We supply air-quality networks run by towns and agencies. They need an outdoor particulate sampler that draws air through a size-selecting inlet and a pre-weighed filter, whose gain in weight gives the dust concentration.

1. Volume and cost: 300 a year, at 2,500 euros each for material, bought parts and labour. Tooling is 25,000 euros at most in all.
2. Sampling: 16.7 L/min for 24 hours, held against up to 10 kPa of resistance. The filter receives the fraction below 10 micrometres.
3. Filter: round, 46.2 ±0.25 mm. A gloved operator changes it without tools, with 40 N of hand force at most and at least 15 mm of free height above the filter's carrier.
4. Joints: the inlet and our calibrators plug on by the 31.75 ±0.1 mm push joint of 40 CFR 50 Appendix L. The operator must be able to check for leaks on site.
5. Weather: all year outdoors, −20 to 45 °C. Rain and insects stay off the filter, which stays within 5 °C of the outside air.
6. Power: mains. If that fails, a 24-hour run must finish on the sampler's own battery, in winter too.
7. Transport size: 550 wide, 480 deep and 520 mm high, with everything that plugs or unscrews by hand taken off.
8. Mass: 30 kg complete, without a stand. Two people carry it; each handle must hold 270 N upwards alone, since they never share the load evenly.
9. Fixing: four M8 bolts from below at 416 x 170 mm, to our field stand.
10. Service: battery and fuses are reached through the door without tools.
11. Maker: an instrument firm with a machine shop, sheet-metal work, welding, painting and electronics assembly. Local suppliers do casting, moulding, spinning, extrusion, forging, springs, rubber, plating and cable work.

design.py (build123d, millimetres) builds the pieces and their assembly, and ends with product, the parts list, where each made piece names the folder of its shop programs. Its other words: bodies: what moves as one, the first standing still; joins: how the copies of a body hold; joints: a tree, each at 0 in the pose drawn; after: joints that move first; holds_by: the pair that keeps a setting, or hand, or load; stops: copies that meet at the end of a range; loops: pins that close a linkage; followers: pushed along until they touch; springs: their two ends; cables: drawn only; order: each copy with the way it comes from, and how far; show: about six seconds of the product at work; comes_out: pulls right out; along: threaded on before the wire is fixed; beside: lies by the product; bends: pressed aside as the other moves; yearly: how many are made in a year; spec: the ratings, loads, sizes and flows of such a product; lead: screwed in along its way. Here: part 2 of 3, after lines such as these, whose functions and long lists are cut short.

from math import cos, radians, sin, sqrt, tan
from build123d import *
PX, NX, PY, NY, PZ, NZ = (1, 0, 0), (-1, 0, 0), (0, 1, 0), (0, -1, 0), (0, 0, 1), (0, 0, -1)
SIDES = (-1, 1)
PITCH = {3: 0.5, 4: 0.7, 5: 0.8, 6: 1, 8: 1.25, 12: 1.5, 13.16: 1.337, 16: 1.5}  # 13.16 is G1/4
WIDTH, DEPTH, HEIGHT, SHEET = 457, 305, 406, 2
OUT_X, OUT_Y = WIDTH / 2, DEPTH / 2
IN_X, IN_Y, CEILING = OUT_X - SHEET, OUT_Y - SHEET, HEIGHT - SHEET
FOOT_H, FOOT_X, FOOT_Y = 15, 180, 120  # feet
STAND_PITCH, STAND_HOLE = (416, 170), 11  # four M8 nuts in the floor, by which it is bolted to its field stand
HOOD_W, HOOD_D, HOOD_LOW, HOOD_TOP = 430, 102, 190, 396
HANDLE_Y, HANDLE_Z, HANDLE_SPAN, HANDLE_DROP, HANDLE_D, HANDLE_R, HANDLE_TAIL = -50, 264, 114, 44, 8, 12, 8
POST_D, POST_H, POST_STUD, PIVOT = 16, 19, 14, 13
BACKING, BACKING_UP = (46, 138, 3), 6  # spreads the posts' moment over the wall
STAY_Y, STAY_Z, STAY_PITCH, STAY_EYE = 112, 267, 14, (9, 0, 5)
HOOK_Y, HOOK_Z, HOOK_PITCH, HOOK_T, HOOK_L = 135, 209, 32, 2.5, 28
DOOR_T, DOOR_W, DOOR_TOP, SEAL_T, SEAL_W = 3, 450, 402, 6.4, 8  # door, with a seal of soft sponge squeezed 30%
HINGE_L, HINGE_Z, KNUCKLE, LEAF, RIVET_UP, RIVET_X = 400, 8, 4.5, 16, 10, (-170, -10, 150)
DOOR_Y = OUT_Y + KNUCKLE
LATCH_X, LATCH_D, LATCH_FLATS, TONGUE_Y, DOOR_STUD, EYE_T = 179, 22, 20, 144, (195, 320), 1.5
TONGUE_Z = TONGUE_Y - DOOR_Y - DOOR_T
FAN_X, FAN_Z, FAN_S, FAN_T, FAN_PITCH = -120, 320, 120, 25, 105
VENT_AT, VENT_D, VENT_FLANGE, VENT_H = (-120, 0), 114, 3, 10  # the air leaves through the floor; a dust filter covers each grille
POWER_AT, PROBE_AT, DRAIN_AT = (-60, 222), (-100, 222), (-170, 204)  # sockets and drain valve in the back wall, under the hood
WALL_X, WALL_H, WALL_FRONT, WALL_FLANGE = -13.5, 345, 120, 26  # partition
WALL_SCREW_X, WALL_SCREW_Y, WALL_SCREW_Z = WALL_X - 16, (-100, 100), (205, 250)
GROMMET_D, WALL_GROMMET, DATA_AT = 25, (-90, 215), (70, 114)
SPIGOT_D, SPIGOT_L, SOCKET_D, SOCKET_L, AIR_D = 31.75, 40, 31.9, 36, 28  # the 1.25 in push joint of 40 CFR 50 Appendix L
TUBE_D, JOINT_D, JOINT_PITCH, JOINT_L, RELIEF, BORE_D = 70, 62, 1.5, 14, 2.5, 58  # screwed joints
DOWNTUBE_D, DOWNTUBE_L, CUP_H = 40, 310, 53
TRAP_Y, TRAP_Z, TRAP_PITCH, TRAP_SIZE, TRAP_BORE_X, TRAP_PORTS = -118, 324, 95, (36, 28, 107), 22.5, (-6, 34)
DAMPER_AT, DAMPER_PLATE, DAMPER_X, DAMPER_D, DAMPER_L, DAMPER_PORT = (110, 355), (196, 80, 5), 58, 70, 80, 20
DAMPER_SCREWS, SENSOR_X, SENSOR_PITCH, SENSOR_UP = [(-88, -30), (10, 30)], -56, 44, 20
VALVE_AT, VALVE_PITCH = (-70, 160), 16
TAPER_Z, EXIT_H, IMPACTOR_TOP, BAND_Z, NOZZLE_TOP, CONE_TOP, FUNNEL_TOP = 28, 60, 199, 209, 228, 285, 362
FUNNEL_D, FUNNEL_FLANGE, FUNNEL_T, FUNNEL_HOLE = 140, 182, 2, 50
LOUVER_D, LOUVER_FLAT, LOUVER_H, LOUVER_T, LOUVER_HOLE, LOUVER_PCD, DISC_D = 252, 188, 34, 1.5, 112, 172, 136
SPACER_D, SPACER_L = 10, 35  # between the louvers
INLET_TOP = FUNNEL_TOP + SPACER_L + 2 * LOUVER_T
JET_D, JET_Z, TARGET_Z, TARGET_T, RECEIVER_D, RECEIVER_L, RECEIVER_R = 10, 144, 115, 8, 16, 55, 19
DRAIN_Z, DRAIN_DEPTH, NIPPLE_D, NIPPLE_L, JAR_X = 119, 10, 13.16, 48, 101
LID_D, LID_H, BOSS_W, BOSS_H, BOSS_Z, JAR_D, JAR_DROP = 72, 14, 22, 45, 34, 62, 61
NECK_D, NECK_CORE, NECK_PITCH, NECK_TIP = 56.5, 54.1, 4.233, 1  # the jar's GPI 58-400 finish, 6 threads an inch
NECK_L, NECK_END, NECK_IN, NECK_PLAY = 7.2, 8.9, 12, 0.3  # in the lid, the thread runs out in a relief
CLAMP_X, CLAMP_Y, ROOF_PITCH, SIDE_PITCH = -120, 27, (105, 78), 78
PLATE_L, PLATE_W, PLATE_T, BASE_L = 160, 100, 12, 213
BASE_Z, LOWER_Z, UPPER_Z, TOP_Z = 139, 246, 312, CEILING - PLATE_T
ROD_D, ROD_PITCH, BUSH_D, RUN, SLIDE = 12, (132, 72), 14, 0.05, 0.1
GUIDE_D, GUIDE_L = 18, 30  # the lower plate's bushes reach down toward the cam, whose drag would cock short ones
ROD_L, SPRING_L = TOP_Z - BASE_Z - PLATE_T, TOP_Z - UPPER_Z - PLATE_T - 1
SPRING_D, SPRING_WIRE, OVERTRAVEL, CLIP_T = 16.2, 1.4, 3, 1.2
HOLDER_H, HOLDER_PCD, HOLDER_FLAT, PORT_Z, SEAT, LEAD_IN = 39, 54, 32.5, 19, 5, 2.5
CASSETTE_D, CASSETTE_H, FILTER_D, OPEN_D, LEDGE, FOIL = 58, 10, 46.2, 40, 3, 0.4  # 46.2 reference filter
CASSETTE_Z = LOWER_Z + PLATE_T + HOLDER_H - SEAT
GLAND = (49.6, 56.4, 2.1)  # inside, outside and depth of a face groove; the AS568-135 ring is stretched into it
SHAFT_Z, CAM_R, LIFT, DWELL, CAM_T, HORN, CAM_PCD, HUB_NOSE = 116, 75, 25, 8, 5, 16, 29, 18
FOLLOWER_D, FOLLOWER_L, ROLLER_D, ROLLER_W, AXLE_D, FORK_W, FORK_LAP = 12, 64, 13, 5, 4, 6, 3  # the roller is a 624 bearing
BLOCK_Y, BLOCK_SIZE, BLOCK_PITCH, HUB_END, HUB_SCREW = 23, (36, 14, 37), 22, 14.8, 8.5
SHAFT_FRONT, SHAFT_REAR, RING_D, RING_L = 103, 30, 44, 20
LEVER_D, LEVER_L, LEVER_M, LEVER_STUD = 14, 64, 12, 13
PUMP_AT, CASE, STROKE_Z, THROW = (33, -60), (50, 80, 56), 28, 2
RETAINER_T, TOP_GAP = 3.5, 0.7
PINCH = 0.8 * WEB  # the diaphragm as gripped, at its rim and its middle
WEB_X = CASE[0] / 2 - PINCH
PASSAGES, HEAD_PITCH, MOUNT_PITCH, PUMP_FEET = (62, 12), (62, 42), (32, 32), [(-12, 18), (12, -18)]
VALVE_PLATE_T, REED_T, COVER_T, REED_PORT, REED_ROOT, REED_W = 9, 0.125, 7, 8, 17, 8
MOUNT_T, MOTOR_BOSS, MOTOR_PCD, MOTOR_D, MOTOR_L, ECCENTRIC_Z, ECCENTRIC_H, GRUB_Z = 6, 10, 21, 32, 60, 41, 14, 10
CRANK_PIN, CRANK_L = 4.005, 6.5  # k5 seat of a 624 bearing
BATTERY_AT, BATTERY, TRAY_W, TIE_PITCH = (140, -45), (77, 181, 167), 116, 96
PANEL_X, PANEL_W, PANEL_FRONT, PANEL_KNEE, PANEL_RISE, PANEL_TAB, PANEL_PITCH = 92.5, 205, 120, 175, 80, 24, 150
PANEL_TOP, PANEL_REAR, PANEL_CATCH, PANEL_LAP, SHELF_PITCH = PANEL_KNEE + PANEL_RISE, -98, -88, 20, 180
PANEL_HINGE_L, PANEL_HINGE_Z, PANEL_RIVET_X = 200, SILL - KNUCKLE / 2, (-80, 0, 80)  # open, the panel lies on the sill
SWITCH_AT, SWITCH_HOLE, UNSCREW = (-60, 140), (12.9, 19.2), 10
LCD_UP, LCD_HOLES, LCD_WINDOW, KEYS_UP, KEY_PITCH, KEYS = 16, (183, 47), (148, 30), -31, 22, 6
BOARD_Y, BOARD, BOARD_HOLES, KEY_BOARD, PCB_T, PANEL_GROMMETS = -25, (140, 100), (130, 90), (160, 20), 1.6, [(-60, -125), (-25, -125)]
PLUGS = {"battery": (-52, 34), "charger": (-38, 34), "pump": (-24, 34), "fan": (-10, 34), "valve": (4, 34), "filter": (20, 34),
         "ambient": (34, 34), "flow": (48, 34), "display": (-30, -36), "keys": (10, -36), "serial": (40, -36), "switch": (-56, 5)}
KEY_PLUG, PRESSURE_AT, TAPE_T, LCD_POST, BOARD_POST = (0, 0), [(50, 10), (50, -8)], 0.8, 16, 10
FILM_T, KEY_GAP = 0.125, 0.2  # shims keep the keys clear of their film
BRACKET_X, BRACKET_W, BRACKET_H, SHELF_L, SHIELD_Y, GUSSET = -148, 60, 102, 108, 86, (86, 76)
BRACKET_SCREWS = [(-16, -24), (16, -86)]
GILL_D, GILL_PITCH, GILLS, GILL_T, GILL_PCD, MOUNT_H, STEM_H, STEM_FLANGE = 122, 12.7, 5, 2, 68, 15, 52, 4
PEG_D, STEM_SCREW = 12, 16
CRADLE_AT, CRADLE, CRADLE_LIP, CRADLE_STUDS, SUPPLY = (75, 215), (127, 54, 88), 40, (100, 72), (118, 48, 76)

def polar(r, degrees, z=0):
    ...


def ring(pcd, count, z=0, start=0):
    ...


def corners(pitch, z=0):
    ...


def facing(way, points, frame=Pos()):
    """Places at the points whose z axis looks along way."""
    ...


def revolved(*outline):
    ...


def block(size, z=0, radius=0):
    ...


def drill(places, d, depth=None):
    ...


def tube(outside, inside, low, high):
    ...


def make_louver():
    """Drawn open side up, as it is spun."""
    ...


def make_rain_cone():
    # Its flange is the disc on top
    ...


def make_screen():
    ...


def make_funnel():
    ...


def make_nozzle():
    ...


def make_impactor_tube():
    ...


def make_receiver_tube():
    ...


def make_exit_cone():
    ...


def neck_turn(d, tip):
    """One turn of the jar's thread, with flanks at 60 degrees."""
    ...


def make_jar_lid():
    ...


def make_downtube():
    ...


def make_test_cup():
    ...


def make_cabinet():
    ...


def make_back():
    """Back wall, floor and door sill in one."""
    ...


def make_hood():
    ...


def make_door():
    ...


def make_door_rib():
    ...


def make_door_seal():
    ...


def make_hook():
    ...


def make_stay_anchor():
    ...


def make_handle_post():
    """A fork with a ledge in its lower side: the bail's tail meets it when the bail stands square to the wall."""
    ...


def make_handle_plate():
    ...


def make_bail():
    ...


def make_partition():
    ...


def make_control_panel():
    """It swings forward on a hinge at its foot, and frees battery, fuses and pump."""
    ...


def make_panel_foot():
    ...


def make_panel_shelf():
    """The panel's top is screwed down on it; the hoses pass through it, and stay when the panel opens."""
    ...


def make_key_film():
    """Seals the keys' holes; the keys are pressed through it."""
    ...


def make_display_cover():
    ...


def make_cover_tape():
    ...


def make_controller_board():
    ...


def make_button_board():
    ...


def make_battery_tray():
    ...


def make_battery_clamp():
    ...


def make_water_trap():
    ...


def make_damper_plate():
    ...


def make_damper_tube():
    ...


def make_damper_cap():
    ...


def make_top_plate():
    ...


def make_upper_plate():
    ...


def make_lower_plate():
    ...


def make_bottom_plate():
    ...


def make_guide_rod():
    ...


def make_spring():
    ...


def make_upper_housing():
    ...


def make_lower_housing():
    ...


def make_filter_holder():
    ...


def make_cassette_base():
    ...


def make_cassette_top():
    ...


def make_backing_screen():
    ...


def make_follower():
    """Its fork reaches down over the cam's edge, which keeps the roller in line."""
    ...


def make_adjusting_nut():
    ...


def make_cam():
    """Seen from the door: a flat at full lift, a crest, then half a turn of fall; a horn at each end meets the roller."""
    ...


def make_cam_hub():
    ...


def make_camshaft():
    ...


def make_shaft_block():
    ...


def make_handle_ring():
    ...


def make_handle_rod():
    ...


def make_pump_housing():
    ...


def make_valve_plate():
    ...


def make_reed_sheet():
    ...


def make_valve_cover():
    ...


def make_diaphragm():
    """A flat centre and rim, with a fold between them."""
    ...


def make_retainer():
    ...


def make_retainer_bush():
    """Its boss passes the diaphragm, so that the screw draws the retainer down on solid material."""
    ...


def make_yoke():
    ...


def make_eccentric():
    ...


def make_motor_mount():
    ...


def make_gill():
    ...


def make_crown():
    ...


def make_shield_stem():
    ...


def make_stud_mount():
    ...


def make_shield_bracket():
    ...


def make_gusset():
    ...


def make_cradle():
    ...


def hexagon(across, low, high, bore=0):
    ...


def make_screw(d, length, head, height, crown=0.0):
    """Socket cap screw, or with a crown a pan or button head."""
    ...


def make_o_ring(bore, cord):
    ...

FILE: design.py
def make_barb(d=12, length=10, across=17, height=6, hose=8, bore=6, tail=22):
    top = height + tail
    with BuildPart() as part:
        add(revolved((0, -length), (d / 2, -length), (d / 2, 0), (hose / 2, height), (hose / 2, top - 5), (hose / 2 + 0.5, top - 5), (hose / 2 - 0.3, top), (0, top)))
        add(hexagon(across, 0, height))
        Hole(bore / 2)
    return part.part


def make_bush():
    """Drawn free; pressed in, its bore closes to E10, 12.05."""
    r, bore = (BUSH_D + 0.05) / 2, (ROD_D + 0.1) / 2
    return revolved((bore, 1), (10, 1), (10, 0), (r, 0), (r, -11), (bore, -11))

def make_clip():
    with BuildPart() as part:
        add(tube(20, 10, 0, CLIP_T))
        Box(20, 8.4, 4, align=(Align.MIN, Align.CENTER, Align.CENTER), mode=Mode.SUBTRACT)
    return part.part


def make_wing_nut():
    with BuildPart() as part:
        add(revolved((0, 0), (6, 0), (4.8, 7.8), (0, 7.8)))
        with BuildSketch(Plane.XZ):
            Polygon((-5, 3), (5, 3), (15, 12), (12, 15.6), (4, 7), (-4, 7), (-12, 15.6), (-15, 12), align=None)
        extrude(amount=1.2, both=True)
        Hole(3)
    return part.part


def make_rivet(grip):
    return revolved((0, 1.8), (1.8, 1.2), (2.6, 0), (1.5, 0), (1.5, -grip), (2.6, -grip), (1.8, -grip - 1.2), (0, -grip - 1.8))


def make_grommet():
    r = GROMMET_D / 2
    return revolved((r - 3, 2), (r + 3, 2), (r + 3, 0), (r, 0), (r, -SHEET), (r + 3, -SHEET), (r + 3, -SHEET - 2), (r - 3, -SHEET - 2))


def make_jar():
    r, neck, rim = JAR_D / 2, NECK_CORE / 2, NECK_IN - 2.1
    with BuildPart() as part:
        add(revolved((0, -JAR_DROP), (r - 3, -JAR_DROP), (r, 3 - JAR_DROP), (r, -3), (neck, -1), (neck, rim),
                     (neck - 3, rim), (neck - 3, -2), (r - 3, -5), (r - 3, 4 - JAR_DROP), (0, 4 - JAR_DROP)))
        with Locations(Pos(0, 0, NECK_END - 1.5 * NECK_PITCH - 0.2) * Rot(0, 0, 180)):  # drawn up against the lid's thread
            add(neck_turn(NECK_D, NECK_TIP))
    return part.part


def make_cock_body():
    with BuildPart() as part:
        add(revolved((0, -11), (NIPPLE_D / 2, -11), (NIPPLE_D / 2, 0), (6, 10), (6.5, 30), (5, 53), (0, 53)))
        add(hexagon(15, 1, 7))
        with Locations((0, 0, 19)):
            Sphere(10)
        with Locations(facing(PX, [(0, 0, 19)])):
            add(tube(12, 0, -11, 12))
            Hole(4.05)
        Hole(2.5)
    return part.part


def make_cock_lever():
    with BuildPart() as part:
        with Locations(facing(PX, [(0, 0, 0)])):
            add(tube(8, 0, -11, 24))
        with BuildSketch(Plane.XZ):
            Polygon((20, -4), (24, -4), (28, 33), (25, 33), align=None)
        extrude(amount=5.5, both=True)
        drill([(0, 0, 0)], 5)
    return part.part


def make_hinge_leaf(side, length=HINGE_L, rivets=RIVET_X):
    with BuildPart() as part:
        with Locations((0, side * (KNUCKLE - 1) / 2, LEAF / 2)):
            Box(length, 1, LEAF)
        Cylinder(KNUCKLE / 2, length, rotation=(0, 90, 0))
        with Locations((20 * side, 0)), GridLocations(80, 0, 5, 1):
            Box(40.4, KNUCKLE + 0.4, KNUCKLE + 0.4, mode=Mode.SUBTRACT)
        Cylinder(1.25 if side < 0 else 1.3, length, rotation=(0, 90, 0), mode=Mode.ADD if side < 0 else Mode.SUBTRACT)
        drill(facing(PY, [(-side * x, 0, RIVET_UP) for x in rivets]), 3.2)
    return part.part


def make_latch_housing():
    with BuildPart() as part:
        add(tube(LATCH_D, 0, TONGUE_Z + 0.1, 0))
        Box(LATCH_FLATS, LATCH_FLATS, 50, mode=Mode.INTERSECT)
        add(tube(28, 0, 0, 3))
        Hole(5.05)
    return part.part


def make_latch_knob():
    with BuildPart() as part:
        add(block((36, 8, 13), 3.1, 3))
        add(tube(10, 0, TONGUE_Z, 4))
        add(block((7, 7, 4), TONGUE_Z - 4))
    return part.part


def make_latch_tongue():
    with BuildPart() as part:
        with Locations((11, 0)):
            add(block((40, 18, 4), TONGUE_Z - 4, 5))
        face = part.faces().sort_by(Axis.Z)[-1]
        chamfer(face.edges(), 4.8, 2.6, reference=face)  # ramp that draws the door in
        add(block((7, 7, 4), TONGUE_Z - 4), mode=Mode.SUBTRACT)
    return part.part


def make_fan_frame():
    with BuildPart() as part:
        add(block((FAN_S, FAN_S, FAN_T), radius=6))
        Hole(57.8)
        add(tube(42, 0, 0, 3.4))
        with PolarLocations(0, 2, 0, 180):
            add(block((FAN_S, 4.4, 3.4)))
        drill(corners((FAN_PITCH, FAN_PITCH)), 4.3)
    return part.part


def make_fan_rotor():
    with BuildPart() as part:
        add(tube(42, 0, 3.8, FAN_T - 0.5))
        with PolarLocations(37, 7), Locations(Pos(0, 0, 14) * Rot(35, 0, 0)):
            Box(36, 28, 1.5)
    return part.part


def make_fan_guard():
    with BuildPart() as part:
        with BuildSketch():
            for k in range(1, 8):
                add(Circle(8 * k + 1, mode=Mode.PRIVATE) - Circle(8 * k - 1, mode=Mode.PRIVATE))
            with PolarLocations(0, 2, 45, 180):
                Rectangle(FAN_PITCH * sqrt(2), 2)
            with GridLocations(FAN_PITCH, FAN_PITCH, 2, 2):
                Circle(4.5)
                Circle(2.3, mode=Mode.SUBTRACT)
        extrude(amount=2)
    return part.part


def make_vent_frame():
    with BuildPart() as part:
        add(block((FAN_S, FAN_S, VENT_FLANGE), radius=6))
        add(tube(FAN_S - 2, 0, 0, VENT_H))
        Hole(VENT_D / 2)
        with Locations((0, 0, VENT_H - 2)), PolarLocations(0, 3, 0, 180):
            add(block((VENT_D + 2, 3, 2)))
        drill(corners((FAN_PITCH, FAN_PITCH)), 4.5)
    return part.part


def make_motor():
    boss = (MOTOR_BOSS - 0.02) / 2
    with BuildPart() as part:
        add(revolved((2.03, -2), (boss, -2), (boss, 0), (MOTOR_D / 2, 0), (MOTOR_D / 2, MOTOR_L), (0, MOTOR_L), (0, 20), (2.03, 20)))
        drill(ring(MOTOR_PCD, 3), 3, 6)
        with GridLocations(20, 0, 2, 1):
            add(block((0.8, 3, 6), MOTOR_L))
    return part.part


def make_motor_shaft():
    with BuildPart() as part:
        add(tube(4, 0, -15, 19.9))
        with Locations((0, -2, -15)):
            Box(4, 1, 20, mode=Mode.SUBTRACT)
    return part.part


def make_flow_sensor():
    with BuildPart() as part:
        add(block((30, SENSOR_PITCH + 12, 4), radius=3))
        add(block((44, 28, 34), radius=3))
        with Locations(facing(PX, [(0, 0, SENSOR_UP)])):
            add(tube(9, 0, -40, 40))
            Hole(3)
        drill([(0, s * SENSOR_PITCH / 2) for s in SIDES], 4.5)
    return part.part


def make_solenoid_valve():
    with BuildPart() as part:
        add(block((30, 30, 26), radius=2))
        add(tube(24, 0, 26, 52))
        with Locations(facing(PY, [(0, 0, 16)])):
            add(tube(9, 0, -35, 35))
            Hole(3)
        drill([(s * VALVE_PITCH / 2, 0) for s in SIDES], 4, 8)
    return part.part


def make_drain_valve():
    return revolved((0, -12), (3, -12), (3, -8), (9, -6), (9, 0), (6, 0), (6, 12), (5.5, 12), (5.5, 30), (4, 30), (4, 12), (0, 12))


def make_socket(d):
    """GX12 or GX16."""
    r, front = d / 2, d / 2 + 3.5
    return revolved((0, 1), (r - 1.3, 1), (r - 1.3, front), (r, front), (r, 0), (r + 1.5, 0), (r + 1.5, -2), (r, -2), (r, -7), (r - 3, -7), (r - 3, -11), (0, -11))


def make_plug(d):
    r, front = d / 2, d / 2 + 3.5
    return revolved((0, 1), (r - 1.45, 1), (r - 1.45, front), (r, front), (r, 5), (r + 1.5, 5), (r + 1.5, 14), (r + 0.5, 14), (r + 0.5, 30), (r - 2.5, 38), (0, 38))


def make_switch():
    with BuildPart() as part:
        add(block((21, 15, 2)))
        add(block((16.6, 10, 3), 2))
        add(block((19, 12.7, 11), -11))
        add(block((7.8, 4.8, 6), -17))
        add(block((20, 6, 2), -SHEET - 2))  # its catches
    return part.part


def make_fuse_holder():
    with BuildPart() as part:
        add(block((14, 14, 2)))
        with Locations((14, 0)):
            add(block((14, 30, 20), radius=2))
        Hole(2.25)
    return part.part


def make_battery():
    with BuildPart() as part:
        add(block(BATTERY, radius=3))
        with Locations([(20, s * 75) for s in SIDES]):
            add(block((2, 12, 12), BATTERY[2]))
    return part.part


def make_display():
    with BuildPart() as part:
        add(block((190, 54, PCB_T), -PCB_T))
        add(block((166, 40, 9)))
        drill(corners(LCD_HOLES), 3.4)
    return part.part


def make_power_supply():
    l, w, h = SUPPLY
    with BuildPart() as part:
        add(block(SUPPLY))
        fillet(part.edges(), 3)
        with Locations(facing(NX, [(-l / 2, 0, h / 2)])):
            add(revolved((0, 0), (7, 0), (7, 4), (4, 24), (0, 24)))
    return part.part


# ---- Places

def posts(s):
    return [(s * OUT_X, HANDLE_Y + k * HANDLE_SPAN / 2, HANDLE_Z) for k in SIDES]


def stay_screws(s):
    return [(s * OUT_X, STAY_Y, STAY_Z + k * STAY_PITCH / 2) for k in SIDES]


def hook_studs(s):
    return [(s * OUT_X, HOOK_Y, HOOK_Z + k * HOOK_PITCH / 2) for k in SIDES]


def panel_rivets(s):
    return facing(PY, [(x, PANEL_FRONT + 1, PANEL_HINGE_Z + s * RIVET_UP) for x in PANEL_RIVET_X])


BASE_SCREWS = [(-OUT_X, CLAMP_Y + s * SIDE_PITCH / 2, BASE_Z + PLATE_T / 2) for s in SIDES]

TRAP_SCREWS = [(-OUT_X, TRAP_Y, TRAP_Z + s * TRAP_PITCH / 2) for s in SIDES]
FAN_SCREWS = [(FAN_X + u, -IN_Y, FAN_Z + v) for u, v, _ in corners((FAN_PITCH, FAN_PITCH))]
VENT_STUDS = [(VENT_AT[0] + u, VENT_AT[1] + v, 0) for u, v, _ in corners((FAN_PITCH, FAN_PITCH))]
WALL_SCREWS = [(WALL_SCREW_X, -IN_Y, z) for z in WALL_SCREW_Z], [(WALL_SCREW_X, y, SHEET) for y in WALL_SCREW_Y]
PANEL_SCREWS = ([(PANEL_X + s * SHELF_PITCH / 2, -IN_Y, PANEL_TOP + 16) for s in SIDES],
                [(PANEL_X + s * PANEL_PITCH / 2, PANEL_FRONT + 16, SHEET) for s in SIDES])
CATCHES = [(s * PANEL_PITCH / 2, PANEL_CATCH, PANEL_TOP) for s in SIDES]
DAMPER_PILOTS = [(DAMPER_AT[0] + u, -IN_Y, DAMPER_AT[1] - v) for u, v in DAMPER_SCREWS]
CRADLE_NUTS = [(CRADLE_AT[0] + s * CRADLE_STUDS[0] / 2, -IN_Y, CRADLE_AT[1] + CRADLE_STUDS[1]) for s in SIDES]
TIES = [(BATTERY_AT[0] + s * TIE_PITCH / 2, BATTERY_AT[1], 0) for s in SIDES]
CLIP_Z = (LOWER_Z + PLATE_T - GUIDE_L - LIFT - 0.5 - CLIP_T, UPPER_Z - OVERTRAVEL - CLIP_T)
CAM_HOLES = [polar(45, 60), polar(32, -60)]
REED_ROWS = [s * PASSAGES[1] / 2 for s in SIDES]
HEADS = [Location(Plane((s * CASE[0] / 2, 0, STROKE_Z), PY, (s, 0, 0))) for s in SIDES]
DESK = Location(Plane((0, PANEL_FRONT - PANEL_RISE / 2, PANEL_KNEE + PANEL_RISE / 2), NX, (0, 1, 1)))  # the panel's sloping face
KEY_SPOTS = [(KEY_PITCH * (k - (KEYS - 1) / 2), 0, 0) for k in range(KEYS)]
KEY_SCREWS = [(KEY_PITCH * k, 0, 0) for k in (-3, -1, 1, 3)]
UNDER_TOP = Pos(0, BOARD_Y, PANEL_TOP) * Rot(180, 0, 0)
LCD_POSTS = facing(NZ, corners(LCD_HOLES), DESK * Pos(0, LCD_UP))
BOARD_POSTS = facing(NZ, KEY_SCREWS, DESK * Pos(0, KEYS_UP)) + facing(PZ, corners(BOARD_HOLES), UNDER_TOP)

CAB = Pos(0, 0, FOOT_H)
CLAMP = CAB * Pos(CLAMP_X, CLAMP_Y)
SHAFT = CLAMP * Pos(0, 0, SHAFT_Z) * Rot(90, 0, 0)
RING = SHAFT * Pos(0, 0, RING_L / 2 - SHAFT_FRONT)
HOLDER = CLAMP * Pos(0, 0, LOWER_Z + PLATE_T)
ROLLER = SHAFT * Pos(0, CAM_R + ROLLER_D / 2)
CASSETTE = CLAMP * Pos(0, 0, CASSETTE_Z)
DOWNTUBE = CLAMP * Pos(0, 0, HEIGHT + SPIGOT_L - SOCKET_L)
INLET = DOWNTUBE * Pos(0, 0, DOWNTUBE_L - SOCKET_L)
LID = INLET * Pos(JAR_X, 0, DRAIN_Z - BOSS_Z)
CUP = Pos(-OUT_X - 70, OUT_Y)  # the leak-test adapter stands by; it goes on the spigot in place of the downtube
PUMP = CAB * Pos(*PUMP_AT, SHEET) * Rot(0, 0, 90)
MOTOR = PUMP * Pos(0, 0, CASE[2] + MOUNT_T)
PANEL = CAB * Pos(PANEL_X, 0)
PANEL_HINGE = PANEL * Pos(0, PANEL_FRONT + KNUCKLE / 2, PANEL_HINGE_Z)
SWITCH = PANEL * Location(Plane((SWITCH_AT[0], PANEL_FRONT, SWITCH_AT[1]), PZ, PY))
DISPLAY = PANEL * DESK * Pos(0, LCD_UP, -LCD_POST)
KEYBOARD = PANEL * DESK * Pos(0, KEYS_UP, -BOARD_POST - KEY_GAP - PCB_T)
CONTROLLER = PANEL * UNDER_TOP * Pos(0, 0, BOARD_POST)
TRAY = CAB * Pos(*BATTERY_AT, SHEET)
FUSE = TRAY * Pos(0, 0, SHEET + BATTERY[2] + 5)
TRAP = CAB * Pos(-IN_X, TRAP_Y, TRAP_Z)
DAMPER = CAB * Pos(DAMPER_AT[0], -IN_Y, DAMPER_AT[1]) * Rot(-90, 0, 0)
DAMPER_CAP = DAMPER * Pos(DAMPER_X, 0, DAMPER_PLATE[2] + DAMPER_L)
SENSOR = DAMPER * Pos(SENSOR_X, 0, DAMPER_PLATE[2])
WALL = CAB * Pos(WALL_X, 0)
VALVE = WALL * Location(Plane((SHEET, *VALVE_AT), NZ, PX))
FAN = CAB * Pos(FAN_X, -IN_Y, FAN_Z) * Rot(-90, 0, 0)
VENTS = [FAN * Pos(0, 0, -SHEET) * Rot(180, 0, 0), CAB * Pos(*VENT_AT, SHEET)]
HINGE = CAB * Pos(0, OUT_Y + KNUCKLE / 2, HINGE_Z)
DOOR = CAB * Pos(0, DOOR_Y)
LATCHES = [DOOR * Location(Plane((s * LATCH_X, DOOR_T, HOOK_Z), (s, 0, 0), PY)) for s in SIDES]
POSTS = [CAB * Location(Plane(p, PZ, (s, 0, 0))) for s in SIDES for p in posts(s)]
BAILS = [CAB * Pos(s * (OUT_X + PIVOT), HANDLE_Y, HANDLE_Z) for s in SIDES]
ANCHORS = [CAB * Location(Plane((s * IN_X, STAY_Y, STAY_Z), PY, (-s, 0, 0))) for s in SIDES]
BRACKET = CAB * Pos(BRACKET_X, -OUT_Y - HOOD_D, HOOD_TOP)
SHIELD = BRACKET * Pos(0, -SHIELD_Y)
STACK = SHIELD * Pos(0, 0, MOUNT_H + STEM_H)
CRADLE_PLACE = CAB * Pos(CRADLE_AT[0], -OUT_Y, CRADLE_AT[1])
SUPPLY_PLACE = CRADLE_PLACE * Pos(0, -SHEET / 2 - CRADLE[1] / 2, SHEET + TAPE_T)
BARBS = [*facing(NY, [(0, -HOLDER_FLAT, PORT_Z)], HOLDER), *facing(PY, [(TRAP_BORE_X, TRAP_SIZE[1] / 2, z) for z in TRAP_PORTS], TRAP),
         *facing(PZ, [(s * DAMPER_PORT, 0, 6) for s in SIDES], DAMPER_CAP), *[PUMP * Pos(0, s * PASSAGES[0] / 2, CASE[2]) for s in SIDES]]
TAP_BARB = DAMPER_CAP * Pos(0, 0, 6)
DRAIN_BARB = TRAP * Pos(TRAP_BORE_X, 0, -TRAP_SIZE[2] / 2) * Rot(180, 0, 0)
PROBE = facing(PY, [(0, HOLDER_FLAT, PORT_Z)], HOLDER)[0]
POWER_SOCKET, PROBE_SOCKET = facing(NY, [(x, -IN_Y, z) for x, z in (POWER_AT, PROBE_AT)], CAB)
DATA_SOCKET = facing(NX, [(SHEET, *DATA_AT)], WALL)[0]
DRAIN = facing(PY, [(DRAIN_AT[0], -OUT_Y, DRAIN_AT[1])], CAB)[0]
GROMMETS = [*facing(PX, [(SHEET, *WALL_GROMMET)], WALL), *[PANEL * Pos(*p, PANEL_TOP - SHEET) for p in PANEL_GROMMETS]]


def copies(piece, places, z=0):
    return [place * Pos(0, 0, z) * piece for place in places]


if __name__ == "__main__":
    heads = [PUMP * side for side in HEADS]
    web = WEB_X - CASE[0] / 2
    rods = [CLAMP * Pos(p) for p in corners(ROD_PITCH)]
    louver_bolts = [INLET * Pos(p) for p in ring(LOUVER_PCD, 4)]
    gill_bolts = [STACK * Pos(p) for p in ring(GILL_PCD, 3, start=90)]
    hook_places = [p for s in SIDES for p in facing((-s, 0, 0), hook_studs(s), CAB)]
    door_studs = facing(NY, [(s * DOOR_STUD[0], DOOR_T, DOOR_STUD[1]) for s in SIDES], DOOR)
    bracket_bolts = facing(NY, [(u, 0, v) for u, v in BRACKET_SCREWS], BRACKET)
    ties = [CAB * Pos(p) for p in TIES]
    stud, nut_4, nut_6 = tube(4, 0, 0, 10), hexagon(7, 0, 3.2, 4), hexagon(10, 0, 5.2, 6)
    pan_3, pan_4, pan_5, cap_5 = make_screw(3, 6, 5.6, 2.4, 1.4), make_screw(4, 8, 8, 3.1, 1.7), make_screw(5, 10, 9.5, 3.7, 2), make_screw(5, 20, 8.5, 5)
    tapping = lambda length: make_screw(4.2, length, 8, 3.5, 1.8)
    assembly = Compound(children=[
        CAB * make_cabinet(),  # Cabinet-1
        CAB * make_back(),  # Back-1
        CAB * Pos(0, -OUT_Y) * make_hood(),  # Hood-1
        *copies(revolved((0, 0), (15, 0), (12.6, -FOOT_H), (0, -FOOT_H)), facing(PZ, corners((2 * FOOT_X, 2 * FOOT_Y)), CAB)),  # Foot
        *copies(revolved((4, -1.5), (8, -1.5), (8, 0), (STAND_HOLE / 2, 0), (STAND_HOLE / 2, 18), (0, 18), (0, 16.5), (4, 16.5)), facing(PZ, corners(STAND_PITCH), CAB)),  # Stand nut
        *copies(make_handle_post(), POSTS),  # Handle post
        *copies(make_handle_plate(), [CAB * Location(Plane((s * IN_X, HANDLE_Y, HANDLE_Z), PZ, (-s, 0, 0))) for s in SIDES]),  # Handle plate
        *copies(hexagon(10, 0, 5.2, 6) + revolved((3, 5.2), (4.7, 5.2), (4, 7), (3, 7)), [p * Rot(180, 0, 0) for p in POSTS], SHEET + BACKING[2]),  # Post nut
        *copies(make_bail(), BAILS),  # Bail
        *copies(tube(3, 1.8, 0, POST_D), [p * Pos(0, 0, PIVOT) * Rot(90, 0, 0) for p in POSTS], -POST_D / 2),  # Bail pin
        *copies(make_hook(), [CAB * Pos(s * IN_X, HOOK_Y, HOOK_Z) * Rot(0, 90 + 90 * s, 0) for s in SIDES]),  # Hook
        *copies(stud, hook_places + door_studs + facing(PY, CRADLE_NUTS, CAB * Pos(0, -2 * SHEET)) + facing(PZ, VENT_STUDS, CAB)),  # Stud
        *copies(nut_4, [p * Pos(0, 0, SHEET + HOOK_T) for p in hook_places] + [p * Pos(0, 0, DOOR_T + EYE_T) for p in door_studs] + facing(PY, CRADLE_NUTS, CAB)),  # Stud nut
        *copies(make_stay_anchor(), ANCHORS),  # Stay anchor
        *copies(pan_3, [p for s in SIDES for p in facing((s, 0, 0), stay_screws(s), CAB)]),  # Anchor screw
        *copies(tube(9, 4.3, 0, EYE_T), [p * Pos(STAY_EYE) for p in ANCHORS] + [p * Pos(0, 0, DOOR_T) for p in door_studs]),  # Stay eye
        *copies(make_screw(4, 6, 8, 3.1, 1.7), [p * Pos(STAY_EYE) for p in ANCHORS], EYE_T),  # Stay screw
        DOOR * make_door(),  # Door-1
        DOOR * make_door_rib(),  # Door rib-1
        DOOR * make_door_seal(),  # Door seal-1
        HINGE * make_hinge_leaf(-1),  # Hinge fixed leaf-1
        HINGE * make_hinge_leaf(1),  # Hinge door leaf-1
        *copies(make_rivet(SHEET + 1), facing(NY, [(x, IN_Y, HINGE_Z + RIVET_UP) for x in RIVET_X], CAB)),  # Sill rivet
        *copies(make_rivet(DOOR_T + 1), facing(PY, [(-x, DOOR_T, HINGE_Z + RIVET_UP) for x in RIVET_X], DOOR)),  # Door rivet
        *copies(make_latch_housing(), LATCHES),  # Latch housing
        *copies(make_latch_knob(), LATCHES),  # Latch knob
        *copies(make_latch_tongue(), LATCHES),  # Latch tongue
        *copies(hexagon(27, -3, 0, LATCH_D), LATCHES, -DOOR_T),  # Latch nut
        FAN * make_fan_frame(),  # Fan frame-1
        FAN * make_fan_rotor(),  # Fan rotor-1
        FAN * Pos(0, 0, FAN_T) * make_fan_guard(),  # Fan guard-1
        *copies(make_screw(4, 40, 8, 3.1, 1.7), facing(PY, FAN_SCREWS, CAB), FAN_T + 2),  # Fan screw
        *copies(make_vent_frame(), VENTS),  # Vent frame
        *copies(tube(VENT_D, 0, 0, VENT_H - 2), VENTS),  # Vent mat
        *copies(nut_4, [v * Pos(p) for v in VENTS for p in corners((FAN_PITCH, FAN_PITCH))], VENT_FLANGE),  # Vent nut
        *copies(make_grommet(), GROMMETS),  # Grommet
        WALL * make_partition(),  # Partition-1
        *copies(tapping(9.5), facing(PY, WALL_SCREWS[0], CAB) + facing(PZ, WALL_SCREWS[1], CAB) + facing(PY, PANEL_SCREWS[0], CAB) + facing(PZ, PANEL_SCREWS[1], CAB), SHEET),  # Sheet screw
        POWER_SOCKET * make_socket(16),  # Power socket-1
        POWER_SOCKET * hexagon(18, SHEET, SHEET + 2, 16),  # Power nut-1
        POWER_SOCKET * make_plug(16),  # Power plug-1
        PROBE_SOCKET * make_socket(12),  # Probe socket-1
        PROBE_SOCKET * make_plug(12),  # Probe plug-1
        DATA_SOCKET * make_socket(12),  # Data socket-1
        *copies(hexagon(14, 0, 2, 12), [PROBE_SOCKET, DATA_SOCKET], SHEET),  # Socket nut
        TRAP * make_water_trap(),  # Water trap-1
        *copies(pan_5, facing(NX, TRAP_SCREWS + BASE_SCREWS, CAB) + facing(PX, BASE_SCREWS, CAB * Pos(BASE_L + 2 * SHEET, 0))),  # Side screw
        *copies(tube(16, 12.1, 0, 1.5), BARBS),  # Barb seal
        *copies(make_barb(), BARBS, 1.5),  # Hose barb
        DRAIN_BARB * tube(20, 16.1, 0, 1.5),  # Drain seal-1
        DRAIN_BARB * Pos(0, 0, 1.5) * make_barb(16, 12, 22, 7, 10, 7.5, 24),  # Drain barb-1
        TAP_BARB * tube(8, 5.1, 0, 1),  # Tap seal-1
        TAP_BARB * Pos(0, 0, 1) * make_barb(5, 6, 8, 4, 3, 1.6, 12),  # Tap barb-1
        DRAIN * make_drain_valve(),  # Drain valve-1
        DRAIN * Pos(0, 0, SHEET) * hexagon(18, 0, 6, 12),  # Drain nut-1
        DAMPER * make_damper_plate(),  # Damper plate-1
        DAMPER_CAP * Pos(0, 0, -DAMPER_L) * make_damper_tube(),  # Damper tube-1
        DAMPER_CAP * make_damper_cap(),  # Damper cap-1
        SENSOR * make_flow_sensor(),  # Flow sensor-1
        VALVE * make_solenoid_valve(),  # Solenoid valve-1
        *copies(pan_4, facing(PZ, [(0, s * SENSOR_PITCH / 2, 4) for s in SIDES], SENSOR) + facing(NZ, [(s * VALVE_PITCH / 2, 0, -SHEET) for s in SIDES], VALVE)),  # Unit screw
        *copies(tapping(13), facing(PZ, [(*p, DAMPER_PLATE[2]) for p in DAMPER_SCREWS], DAMPER) + facing(NZ, [(*p, -SHEET) for p in PUMP_FEET], PUMP)),  # Mounting screw
        *copies(tapping(16), facing(PZ, corners(MOUNT_PITCH), MOTOR)),  # Motor mount screw
        TRAY * make_battery_tray(),  # Battery tray-1
        TRAY * Pos(0, 0, SHEET) * make_battery(),  # Battery-1
        TRAY * Pos(0, 0, SHEET + BATTERY[2]) * make_battery_clamp(),  # Battery clamp-1
        FUSE * make_fuse_holder(),  # Fuse holder-1
        FUSE * Pos(0, 0, 2) * make_screw(4, 6, 8, 3.1, 1.7),  # Fuse screw-1
        *copies(tube(6, 0, -200, 0), ties, 192),  # Tie rod
        *copies(nut_6, [p * Pos(0, 0, 2 * SHEET) for p in ties] + [p * Rot(180, 0, 0) for p in ties]),  # Tie nut
        *copies(make_wing_nut(), ties, 2 * SHEET + BATTERY[2] + 5),  # Wing nut
        PANEL * make_control_panel(),  # Control panel-1
        PANEL * make_panel_foot(),  # Panel foot-1
        PANEL * make_panel_shelf(),  # Panel shelf-1
        PANEL_HINGE * Rot(180, 0, 0) * make_hinge_leaf(1, PANEL_HINGE_L, PANEL_RIVET_X),  # Foot leaf-1
        PANEL_HINGE * make_hinge_leaf(-1, PANEL_HINGE_L, PANEL_RIVET_X),  # Panel leaf-1
        *copies(make_rivet(SHEET + 1), [PANEL * p for s in SIDES for p in panel_rivets(s)]),  # Panel rivet
        *copies(revolved((2, -0.9), (2.7, -0.9), (2.7, 0), (3.95, 0), (3.95, 2), (2, 2)), facing(NZ, CATCHES, PANEL), 2 * SHEET),  # Shelf nut
        *copies(revolved((0, -8), (2, -8), (2, 0), (4, 0), (4, 6), (8, 6), (8, 9.5), (0, 9.5)), facing(PZ, CATCHES, PANEL)),  # Panel screw
        SWITCH * make_switch(),  # Main switch-1
        PANEL * DESK * Pos(0, KEYS_UP) * make_key_film(),  # Key film-1
        PANEL * DESK * Pos(0, LCD_UP, -SHEET - TAPE_T) * make_cover_tape(),  # Cover tape-1
        PANEL * DESK * Pos(0, LCD_UP, -SHEET - TAPE_T - 2) * make_display_cover(),  # Display cover-1
        *copies(tube(4.2, 3, 0, LCD_POST), [PANEL * p for p in LCD_POSTS]),  # Display standoff
        *copies(tube(4.2, 3, 0, BOARD_POST), [PANEL * p for p in BOARD_POSTS]),  # Board standoff
        DISPLAY * make_display(),  # Display-1
        *copies(tube(6, 3, 0, KEY_GAP), facing(PZ, KEY_SCREWS, KEYBOARD), PCB_T),  # Key shim
        KEYBOARD * make_button_board(),  # Button board-1
        CONTROLLER * make_controller_board(),  # Controller board-1
        *copies(pan_3, facing(NZ, corners(LCD_HOLES, -PCB_T), DISPLAY) + facing(NZ, KEY_SCREWS, KEYBOARD) + facing(PZ, corners(BOARD_HOLES, PCB_T), CONTROLLER)),  # Board screw
        CLAMP * Pos(0, 0, TOP_Z) * make_top_plate(),  # Top plate-1
        CLAMP * Pos(0, 0, CEILING - 0.51) * make_o_ring(66.4, 1.78),  # Roof ring-1
        CLAMP * Pos(0, 0, CEILING - 1.7) * make_o_ring(31.42, 2.62),  # Spigot ring-1

        *copies(tube(11, 6.7, 0, 1), facing(PZ, corners(ROOF_PITCH, HEIGHT), CLAMP)),  # Roof seal
        *copies(make_screw(6, 12, 10.5, 3.3, 2.8), facing(PZ, corners(ROOF_PITCH, HEIGHT), CLAMP), 1),  # Roof screw
        *copies(make_guide_rod(), rods, BASE_Z + PLATE_T),  # Guide rod
        *copies(cap_5, [p * Pos(0, 0, CEILING - 5.5) for p in rods] + facing(NZ, corners(ROD_PITCH, BASE_Z), CLAMP) + facing(PZ, corners((BLOCK_PITCH, 2 * BLOCK_Y), BASE_Z + PLATE_T), CLAMP)),  # Clamp screw
        *copies(make_spring(), rods, TOP_Z - SPRING_L),  # Spring
        *copies(make_clip(), [p * Pos(0, 0, z) for z in CLIP_Z for p in rods]),  # Retaining ring
        *copies(make_bush(), facing(PZ, corners(ROD_PITCH, UPPER_Z + PLATE_T), CLAMP)
                + [p for s in SIDES for p in facing((0, 0, -s), [(0, 0, s * (BLOCK_Y - BLOCK_SIZE[1] / 2))], SHAFT)]),  # Bush
        *copies(tube(GUIDE_D + 0.04, ROD_D + 0.03, -GUIDE_L, 0), rods, LOWER_Z + PLATE_T),  # Guide bush
        CLAMP * Pos(0, 0, UPPER_Z) * make_upper_plate(),  # Upper plate-1
        CLAMP * Pos(0, 0, UPPER_Z) * make_lower_housing(),  # Lower housing-1
        CLAMP * Pos(0, 0, UPPER_Z + PLATE_T) * make_upper_housing(),  # Upper housing-1
        *copies(make_o_ring(60.05, 1.78), [CLAMP * Pos(0, 0, UPPER_Z + PLATE_T), INLET * Pos(0, 0, EXIT_H), INLET * Pos(0, 0, IMPACTOR_TOP - RELIEF)], RELIEF / 2),  # Joint ring
        *copies(make_o_ring(48.9, 2.62), [CASSETTE * Pos(0, 0, z) for z in (1.31 - GLAND[2], CASSETTE_H + GLAND[2] - 1.31)]),  # Cassette ring
        CASSETTE * make_cassette_base(),  # Cassette base-1
        CASSETTE * Pos(0, 0, LEDGE) * make_backing_screen(),  # Backing screen-1
        CASSETTE * tube(FILTER_D, 0, LEDGE + FOIL, LEDGE + 2 * FOIL),  # Filter-1
        CASSETTE * make_cassette_top(),  # Cassette top-1
        HOLDER * make_filter_holder(),  # Filter holder-1
        PROBE * tube(12, 8.1, 0, 1),  # Probe seal-1
        PROBE * Pos(0, 0, 1) * (revolved((0, -26), (1.5, -26), (1.5, -10), (4, -10), (4, 0), (3, 12), (0, 12)) + hexagon(13, 0, 5)),  # Filter probe-1
        CLAMP * Pos(0, 0, LOWER_Z) * make_lower_plate(),  # Lower plate-1
        *copies(make_screw(4, 20, 7, 4), facing(NZ, ring(HOLDER_PCD, 3, LOWER_Z), CLAMP)),  # Holder screw
        CLAMP * Pos(0, 0, SHAFT_Z + CAM_R) * make_follower(),  # Follower-1
        ROLLER * Pos(0, 0, -FOLLOWER_D / 2) * tube(AXLE_D, 0, 0, FOLLOWER_D),  # Roller pin-1
        ROLLER * Pos(0, 0, -ROLLER_W / 2) * tube(6.9, AXLE_D, 0, ROLLER_W),  # Roller inner ring-1
        ROLLER * Pos(0, 0, -ROLLER_W / 2) * tube(ROLLER_D, 7.4, 0, ROLLER_W),  # Roller-1
        CLAMP * Pos(0, 0, LOWER_Z - 8) * make_adjusting_nut(),  # Adjusting nut-1
        CLAMP * Pos(0, 0, BASE_Z) * make_bottom_plate(),  # Bottom plate-1
        *copies(make_shaft_block(), [CLAMP * Pos(0, s * BLOCK_Y, BASE_Z) for s in SIDES]),  # Shaft block
        SHAFT * make_camshaft(),  # Camshaft-1
        SHAFT * Rot(0, 180, 0) * make_cam(),  # Cam-1
        SHAFT * make_cam_hub(),  # Cam hub-1
        *copies(make_screw(4, 16, 7, 4), facing(NZ, ring(CAM_PCD, 3, -CAM_T / 2, 60), SHAFT)),  # Cam screw
        RING * make_handle_ring(),  # Handle ring-1
        *copies(make_handle_rod(), [RING * Rot(90 * s, 0, 0) for s in SIDES], RING_D / 2),  # Handle rod
        *copies(tube(6, 0, -10, 0), facing(PX, [(15, 0, HUB_SCREW)], SHAFT) + facing(PX, [(15, 0, 0)], RING)),  # Set screw
        PUMP * make_pump_housing(),  # Pump housing-1
        PUMP * Pos(0, 0, STROKE_Z) * make_yoke(),  # Yoke-1
        *copies(make_retainer_bush(), heads, web),  # Retainer bush
        *copies(make_diaphragm(), heads, web),  # Diaphragm
        *copies(make_retainer(), heads, web + PINCH),  # Retainer
        *copies(revolved((0, -25), (2, -25), (2, -2.48), (4.48, 0), (0, 0)), heads, web + PINCH + RETAINER_T),  # Retainer screw
        *copies(make_o_ring(6.07, 1.78), [h * Pos(p) for h in heads for p in corners(PASSAGES)], -0.7),  # Passage ring
        *copies(make_valve_plate(), heads),  # Valve plate
        *copies(make_reed_sheet(), heads, VALVE_PLATE_T),  # Reed sheet
        *copies(make_valve_cover(), heads, VALVE_PLATE_T + REED_T),  # Valve cover
        *copies(tapping(25), [h * Pos(p) for h in heads for p in corners(HEAD_PITCH)], VALVE_PLATE_T + REED_T + COVER_T),  # Head screw
        PUMP * Pos(0, 0, CASE[2]) * make_motor_mount(),  # Motor mount-1
        MOTOR * make_motor(),  # Motor-1
        MOTOR * make_motor_shaft(),  # Motor shaft-1
        *copies(make_screw(3, 10, 5.6, 2.4, 1.4), facing(NZ, ring(MOTOR_PCD, 3, -MOUNT_T), MOTOR)),  # Motor screw
        PUMP * Pos(0, 0, ECCENTRIC_Z) * make_eccentric(),  # Eccentric-1
        *copies(tube(3, 0, -5, 0), facing(NY, [(0, -6.5, ECCENTRIC_Z + GRUB_Z)], PUMP)),  # Eccentric screw
        PUMP * Pos(0, THROW, ECCENTRIC_Z - CRANK_L) * tube(13, 4, 0, 5),  # Crank bearing-1
        DOWNTUBE * make_downtube(),  # Downtube-1
        *copies(make_o_ring(31.47, 1.78), [p * Pos(0, 0, z) for p in (DOWNTUBE, INLET, CUP) for z in (10, 24)]),  # Socket ring
        INLET * make_exit_cone(),  # Exit cone-1
        INLET * make_impactor_tube(),  # Impactor tube-1
        *copies(make_receiver_tube(), facing(PZ, ring(2 * RECEIVER_R, 3, TARGET_Z - TARGET_T, 60), INLET)),  # Receiver tube
        INLET * make_nozzle(),  # Nozzle-1
        INLET * Pos(0, 0, NOZZLE_TOP) * make_funnel(),  # Funnel-1
        *copies(make_louver(), [INLET * Pos(0, 0, z) * Rot(180, 0, 0) for z in (FUNNEL_TOP + LOUVER_T, INLET_TOP)]),  # Louver
        *copies(tube(SPACER_D, 4, 0, SPACER_L), louver_bolts, FUNNEL_TOP + LOUVER_T),  # Spacer
        INLET * Pos(0, 0, FUNNEL_TOP + LOUVER_T) * make_screen(),  # Screen-1
        INLET * Pos(0, 0, INLET_TOP) * make_rain_cone(),  # Rain cone-1
        *copies(make_screw(4, 12, 8, 3.1, 1.7), [p * Pos(0, 0, FUNNEL_TOP - FUNNEL_T) * Rot(180, 0, 0) for p in louver_bolts] + [p * Pos(0, 0, INLET_TOP) for p in louver_bolts]),  # Louver screw
        *copies(tube(NIPPLE_D, 9, 0, NIPPLE_L), facing(PX, [(BORE_D / 2, 0, DRAIN_Z)], INLET)),  # Nipple
        LID * make_jar_lid(),  # Jar lid-1
        LID * Pos(0, 0, NECK_IN - 1.05) * make_o_ring(48.9, 2.62),  # Jar ring-1
        LID * make_jar(),  # Jar-1
        CUP * make_test_cup(),  # Test cup-1
        CUP * Pos(0, 0, CUP_H) * make_cock_body(),  # Cock body-1
        CUP * Pos(0, 0, CUP_H + 19) * make_cock_lever(),  # Cock lever-1
        BRACKET * make_shield_bracket(),  # Shield bracket-1
        BRACKET * Location(Plane((BRACKET_W / 2 - SHEET, -SHEET, -SHEET), NY, PX)) * make_gusset(),  # Gusset-1
        *copies(revolved((3, -0.9), (4.35, -0.9), (4.35, 0), (5.5, 0), (5.5, 4), (3, 4)), [p * Rot(180, 0, 0) for p in bracket_bolts], SHEET),  # Hood nut
        *copies(tube(13, 6.4, 0, 6), bracket_bolts, SHEET),  # Bracket spacer
        *copies(revolved((0, -16), (3, -16), (3, 0), (7, 0), (7, 7), (5, 9), (0, 9)), bracket_bolts, SHEET + 6),  # Thumb screw
        SHIELD * make_stud_mount(),  # Stud mount-1
        SHIELD * Pos(0, 0, -SHEET - 10) * hexagon(30, 0, 10, 20),  # Mount nut-1
        SHIELD * tube(6, 0, -15, 110),  # Ambient probe-1
        SHIELD * Pos(0, 0, MOUNT_H) * make_shield_stem(),  # Shield stem-1
        *copies(tube(5, 0, -10, 0), facing(NY, [(0, 0.05 - PEG_D / 2, MOUNT_H + STEM_SCREW)], SHIELD), 10),  # Stem screw
        *copies(make_gill(), [STACK * Pos(0, 0, GILL_PITCH * (k + 1)) for k in range(GILLS)]),  # Gill
        STACK * Pos(0, 0, GILL_PITCH * (GILLS + 1)) * make_crown(),  # Crown-1
        *copies(tube(5, 4, -8, 0), [p * Rot(180, 0, 0) for p in gill_bolts], -GILL_PITCH * GILLS),  # Insert
        *copies(tube(4, 0, -80, 0), gill_bolts, 80 - STEM_FLANGE - 4.5),  # Shield rod
        *copies(nut_4, [p * Rot(180, 0, 0) for p in gill_bolts], STEM_FLANGE),  # Shield nut
        CRADLE_PLACE * make_cradle(),  # Cradle-1
        SUPPLY_PLACE * block((100, 38, TAPE_T), -TAPE_T),  # Supply tape-1
        SUPPLY_PLACE * make_power_supply(),  # Power supply-1
    ])


def n(name, first=1, last=None):
    """Names of copies: n("Bush", 1, 4)."""
    return [f"{name}-{k}" for k in range(first, (last or first) + 1)]


def ones(*names):
    return [name + "-1" for name in names]


def at(frame, x=0, y=0, z=0):
    return [round(v, 3) for v in (frame * Pos(x, y, z)).position]


def way(frame, direction=PZ):
    return [round(b - a, 3) for a, b in zip(at(frame), at(frame, *direction))]


def put(names, direction=PZ, travel=60):
    return {"put": names, "from": list(direction), "travel": travel}


def under_hood(names, out):
    return {"put": names, "path": [[0, -out, 0], [0, 0, HOOD_LOW - HOOD_TOP], [0, -2 * HOOD_D, 0]]}


def group(name, *steps):
    return {"group": name, "steps": list(steps)}


def made(material, finish, *names, **words):
    return {name: {"folder": name.lower().replace(" ", "_"), "material": material, "finish": finish, **words, **listed(THREADS.get(name))} for name in names}


def bought(what, finish, material=None, grams=None, *threads):
    return {"bought": what, "finish": finish, **({"material": material, "grams": grams} if material else {}), **listed(threads)}


def listed(threads):
    return {"threads": [{"male": outside, "d": d, "pitch": pitch, "from": list(a), "to": list(b)} for outside, d, pitch, a, b in threads]} if threads else {}


def joint(outside, z, way):
    return thread(outside, JOINT_D, JOINT_PITCH, z + (RELIEF if outside else 4) * way, z + (JOINT_L + 1 - outside) * way)


def thread(outside, d, pitch, low, high, x=0, y=0):
    return outside, d, pitch, (x, y, low), (x, y, high)


def joined(kind, names, others):
    return [[a, b, kind] for a, b in zip(names, others * len(names))]


def line(d, finish, *through):
    """A hose or wire; each place is (body, point, direction)."""
    return {"d": d, "finish": finish, "through": [[body, list(p), list(v)] for body, p, v in through]}


def leads(starts, *through):
    """A red and a black wire from two terminals along one route."""
    return [line(1.8, colour + " plastic", start, *[(body, (p[0] + shift, *p[1:]), v) for body, p, v in through])
            for start, colour, shift in zip(starts, ("red", "black"), (-1.25, 1.25))]


def tip(barb, sign=1, body="frame", length=28):
    """The end of a hose tail, leaving it (1) or coming to it (-1)."""
    return body, at(barb, z=length - 8), way(barb, (0, 0, sign))


def plug(name):
    return "panel", at(CONTROLLER, *PLUGS[name], PCB_T + 6), PZ


def via(x, y, z, direction, body="frame"):
    return body, at(CAB, x, y, z), direction


def loom(x):
    """A slack loop down to the panel's hinge, and up behind its face."""
    return via(x, 60, 100, NZ), via(x, 84, 45, PY), via(x, 106, 95, PZ, "panel"), via(x, 55, 172, NY, "panel")


def head_steps(k, side):
    return [put(n("Retainer bush", k), side), put(n("Diaphragm", k), side), put(n("Retainer", k), side), put(n("Retainer screw", k), side),
            put(n("Passage ring", 4 * k - 3, 4 * k), side), put(n("Valve plate", k), side), put(n("Reed sheet", k), side),
            put(n("Valve cover", k), side), put(n("Head screw", 4 * k - 3, 4 * k), side)]


def side_steps(k, out, inside):
    two = (2 * k - 1, 2 * k)
    return [put(n("Handle post", *two), out), put(n("Handle plate", k), inside, 30), put(n("Post nut", *two), inside, 30), put(n("Bail", k), out), put(n("Bail pin", two[0]), NY, 30),
            put(n("Bail pin", two[1]), PY, 30), put(n("Stud", *two), out), put(n("Stay anchor", k), inside, 30), put(n("Anchor screw", *two), out),
            put(n("Stay eye", k), inside, 30), put(n("Stay screw", k), inside, 30)]


THREADS = {
    "Upper housing": [joint(False, 0, 1)], "Lower housing": [joint(True, PLATE_T, 1)], "Exit cone": [joint(True, EXIT_H, 1)],
    "Impactor tube": [joint(False, EXIT_H, 1), joint(False, IMPACTOR_TOP, -1)], "Nozzle": [joint(True, IMPACTOR_TOP, -1)],
    "Stud mount": [thread(True, 20, 1.5, -15, -2.5)],
    "Follower": [thread(True, FOLLOWER_D, PITCH[12], FOLLOWER_L, FOLLOWER_L - 26)],
    "Lower plate": [thread(False, FOLLOWER_D, PITCH[12], 0, PLATE_T)], "Adjusting nut": [thread(False, FOLLOWER_D, PITCH[12], 0, 8)],
    "Handle post": [thread(True, 6, 1, -POST_STUD, -2)], "Handle rod": [thread(True, LEVER_M, PITCH[LEVER_M], -LEVER_STUD, -RELIEF)],
    "Handle ring": [(False, LEVER_M, PITCH[LEVER_M], (0, s * RING_D / 2, 0), (0, s * (RING_D / 2 - LEVER_STUD - 2.5), 0)) for s in SIDES],
}
BAR, PLATE, STEEL, ACETAL, RUBBER = "aluminium 6061-T6", "aluminium 5052-H32", "stainless steel 303", "acetal (POM)", "black rubber"
WHITE, GREY, GOLD, BRIGHT, HOSE = "#f2f2f6 paint", "#b2b2ba anodised aluminium", "#d9ae3c anodised aluminium", "stainless steel", "#e6e2da plastic"
HINGE_UNIT, LATCH_UNIT = "piano hinge 32 x 1, 400 long, stainless, sold unpunched", "quarter-turn wing latch M22, grip 16, stainless"
FAN_UNIT, MOTOR_UNIT = "axial fan 120 x 120 x 25, 12 V 1.2 W", "brushed DC motor 32 x 60, 12 V 6 W, 3000 rpm, ball bearings, with suppression capacitors"
PANEL_HINGE_UNIT, VENT_UNIT = "piano hinge 32 x 1, 200 long, stainless, sold unpunched", "fan filter 120 with snap-on cover and washable open-cell mat"
COCK_UNIT = "brass shut-off cock G1/4 with hose tail"
THROUGH_WALL = via(WALL_X, *WALL_GROMMET, PX)
HOSE_DOWN, WIRE_DOWN = [via(PANEL_X + x, y, PANEL_TOP, NZ) for x, y in PANEL_GROMMETS]

product = {
    "name": "Particulate matter air sampler",
    "yearly": 300,
    "pieces": {
        **made(PLATE, WHITE, "Cabinet", "Back", "Hood", "Door", "Door rib", "Partition", "Control panel", "Panel foot", "Panel shelf", "Battery tray", "Battery clamp", "Shield bracket", "Gusset"),
        **made(PLATE, "aluminium", "Handle plate", "Stay anchor", "Damper plate", "Damper cap"),
        **made(PLATE, "#8c8c9c paint", "Cradle"),
        **made("aluminium 3003-H14", GREY, "Louver", "Funnel"),
        **made(BAR, GREY, "Rain cone", "Nozzle", "Impactor tube", "Receiver tube", "Exit cone", "Jar lid", "Downtube", "Test cup",
               "Upper housing", "Lower housing", "Filter holder"),
        **made(BAR, GOLD, "Top plate", "Upper plate", "Lower plate", "Bottom plate"),
        **made(BAR, "aluminium", "Water trap", "Damper tube", "Shaft block", "Cam hub", "Handle ring", "Handle rod", "Valve plate", "Valve cover",
               "Motor mount", "Retainer", "Retainer bush", "Stud mount"),
        **made(STEEL, BRIGHT, "Handle post", "Guide rod", "Camshaft", "Eccentric"),
        **made("stainless steel 304", BRIGHT, "Bail", "Hook", "Cam", "Screen", "Backing screen", "Spring"),
        **made("brass C360", "brass", "Follower", "Adjusting nut"),
        **made(ACETAL, "white plastic", "Cassette base", "Cassette top", "Yoke"),
        **made(ACETAL, "black plastic", "Pump housing"),
        **made("ASA", "white plastic", "Gill", "Crown", "Shield stem"),
        **made("PET", "clear", "Reed sheet", "Key film", flexible=True),
        **made("silicone", "#c8501e plastic", "Diaphragm"),
        **made("foam", RUBBER, "Door seal"),
        **made("acrylic", "clear", "Display cover"),
        **made("FR4", "green plastic", "Controller board", "Button board"),
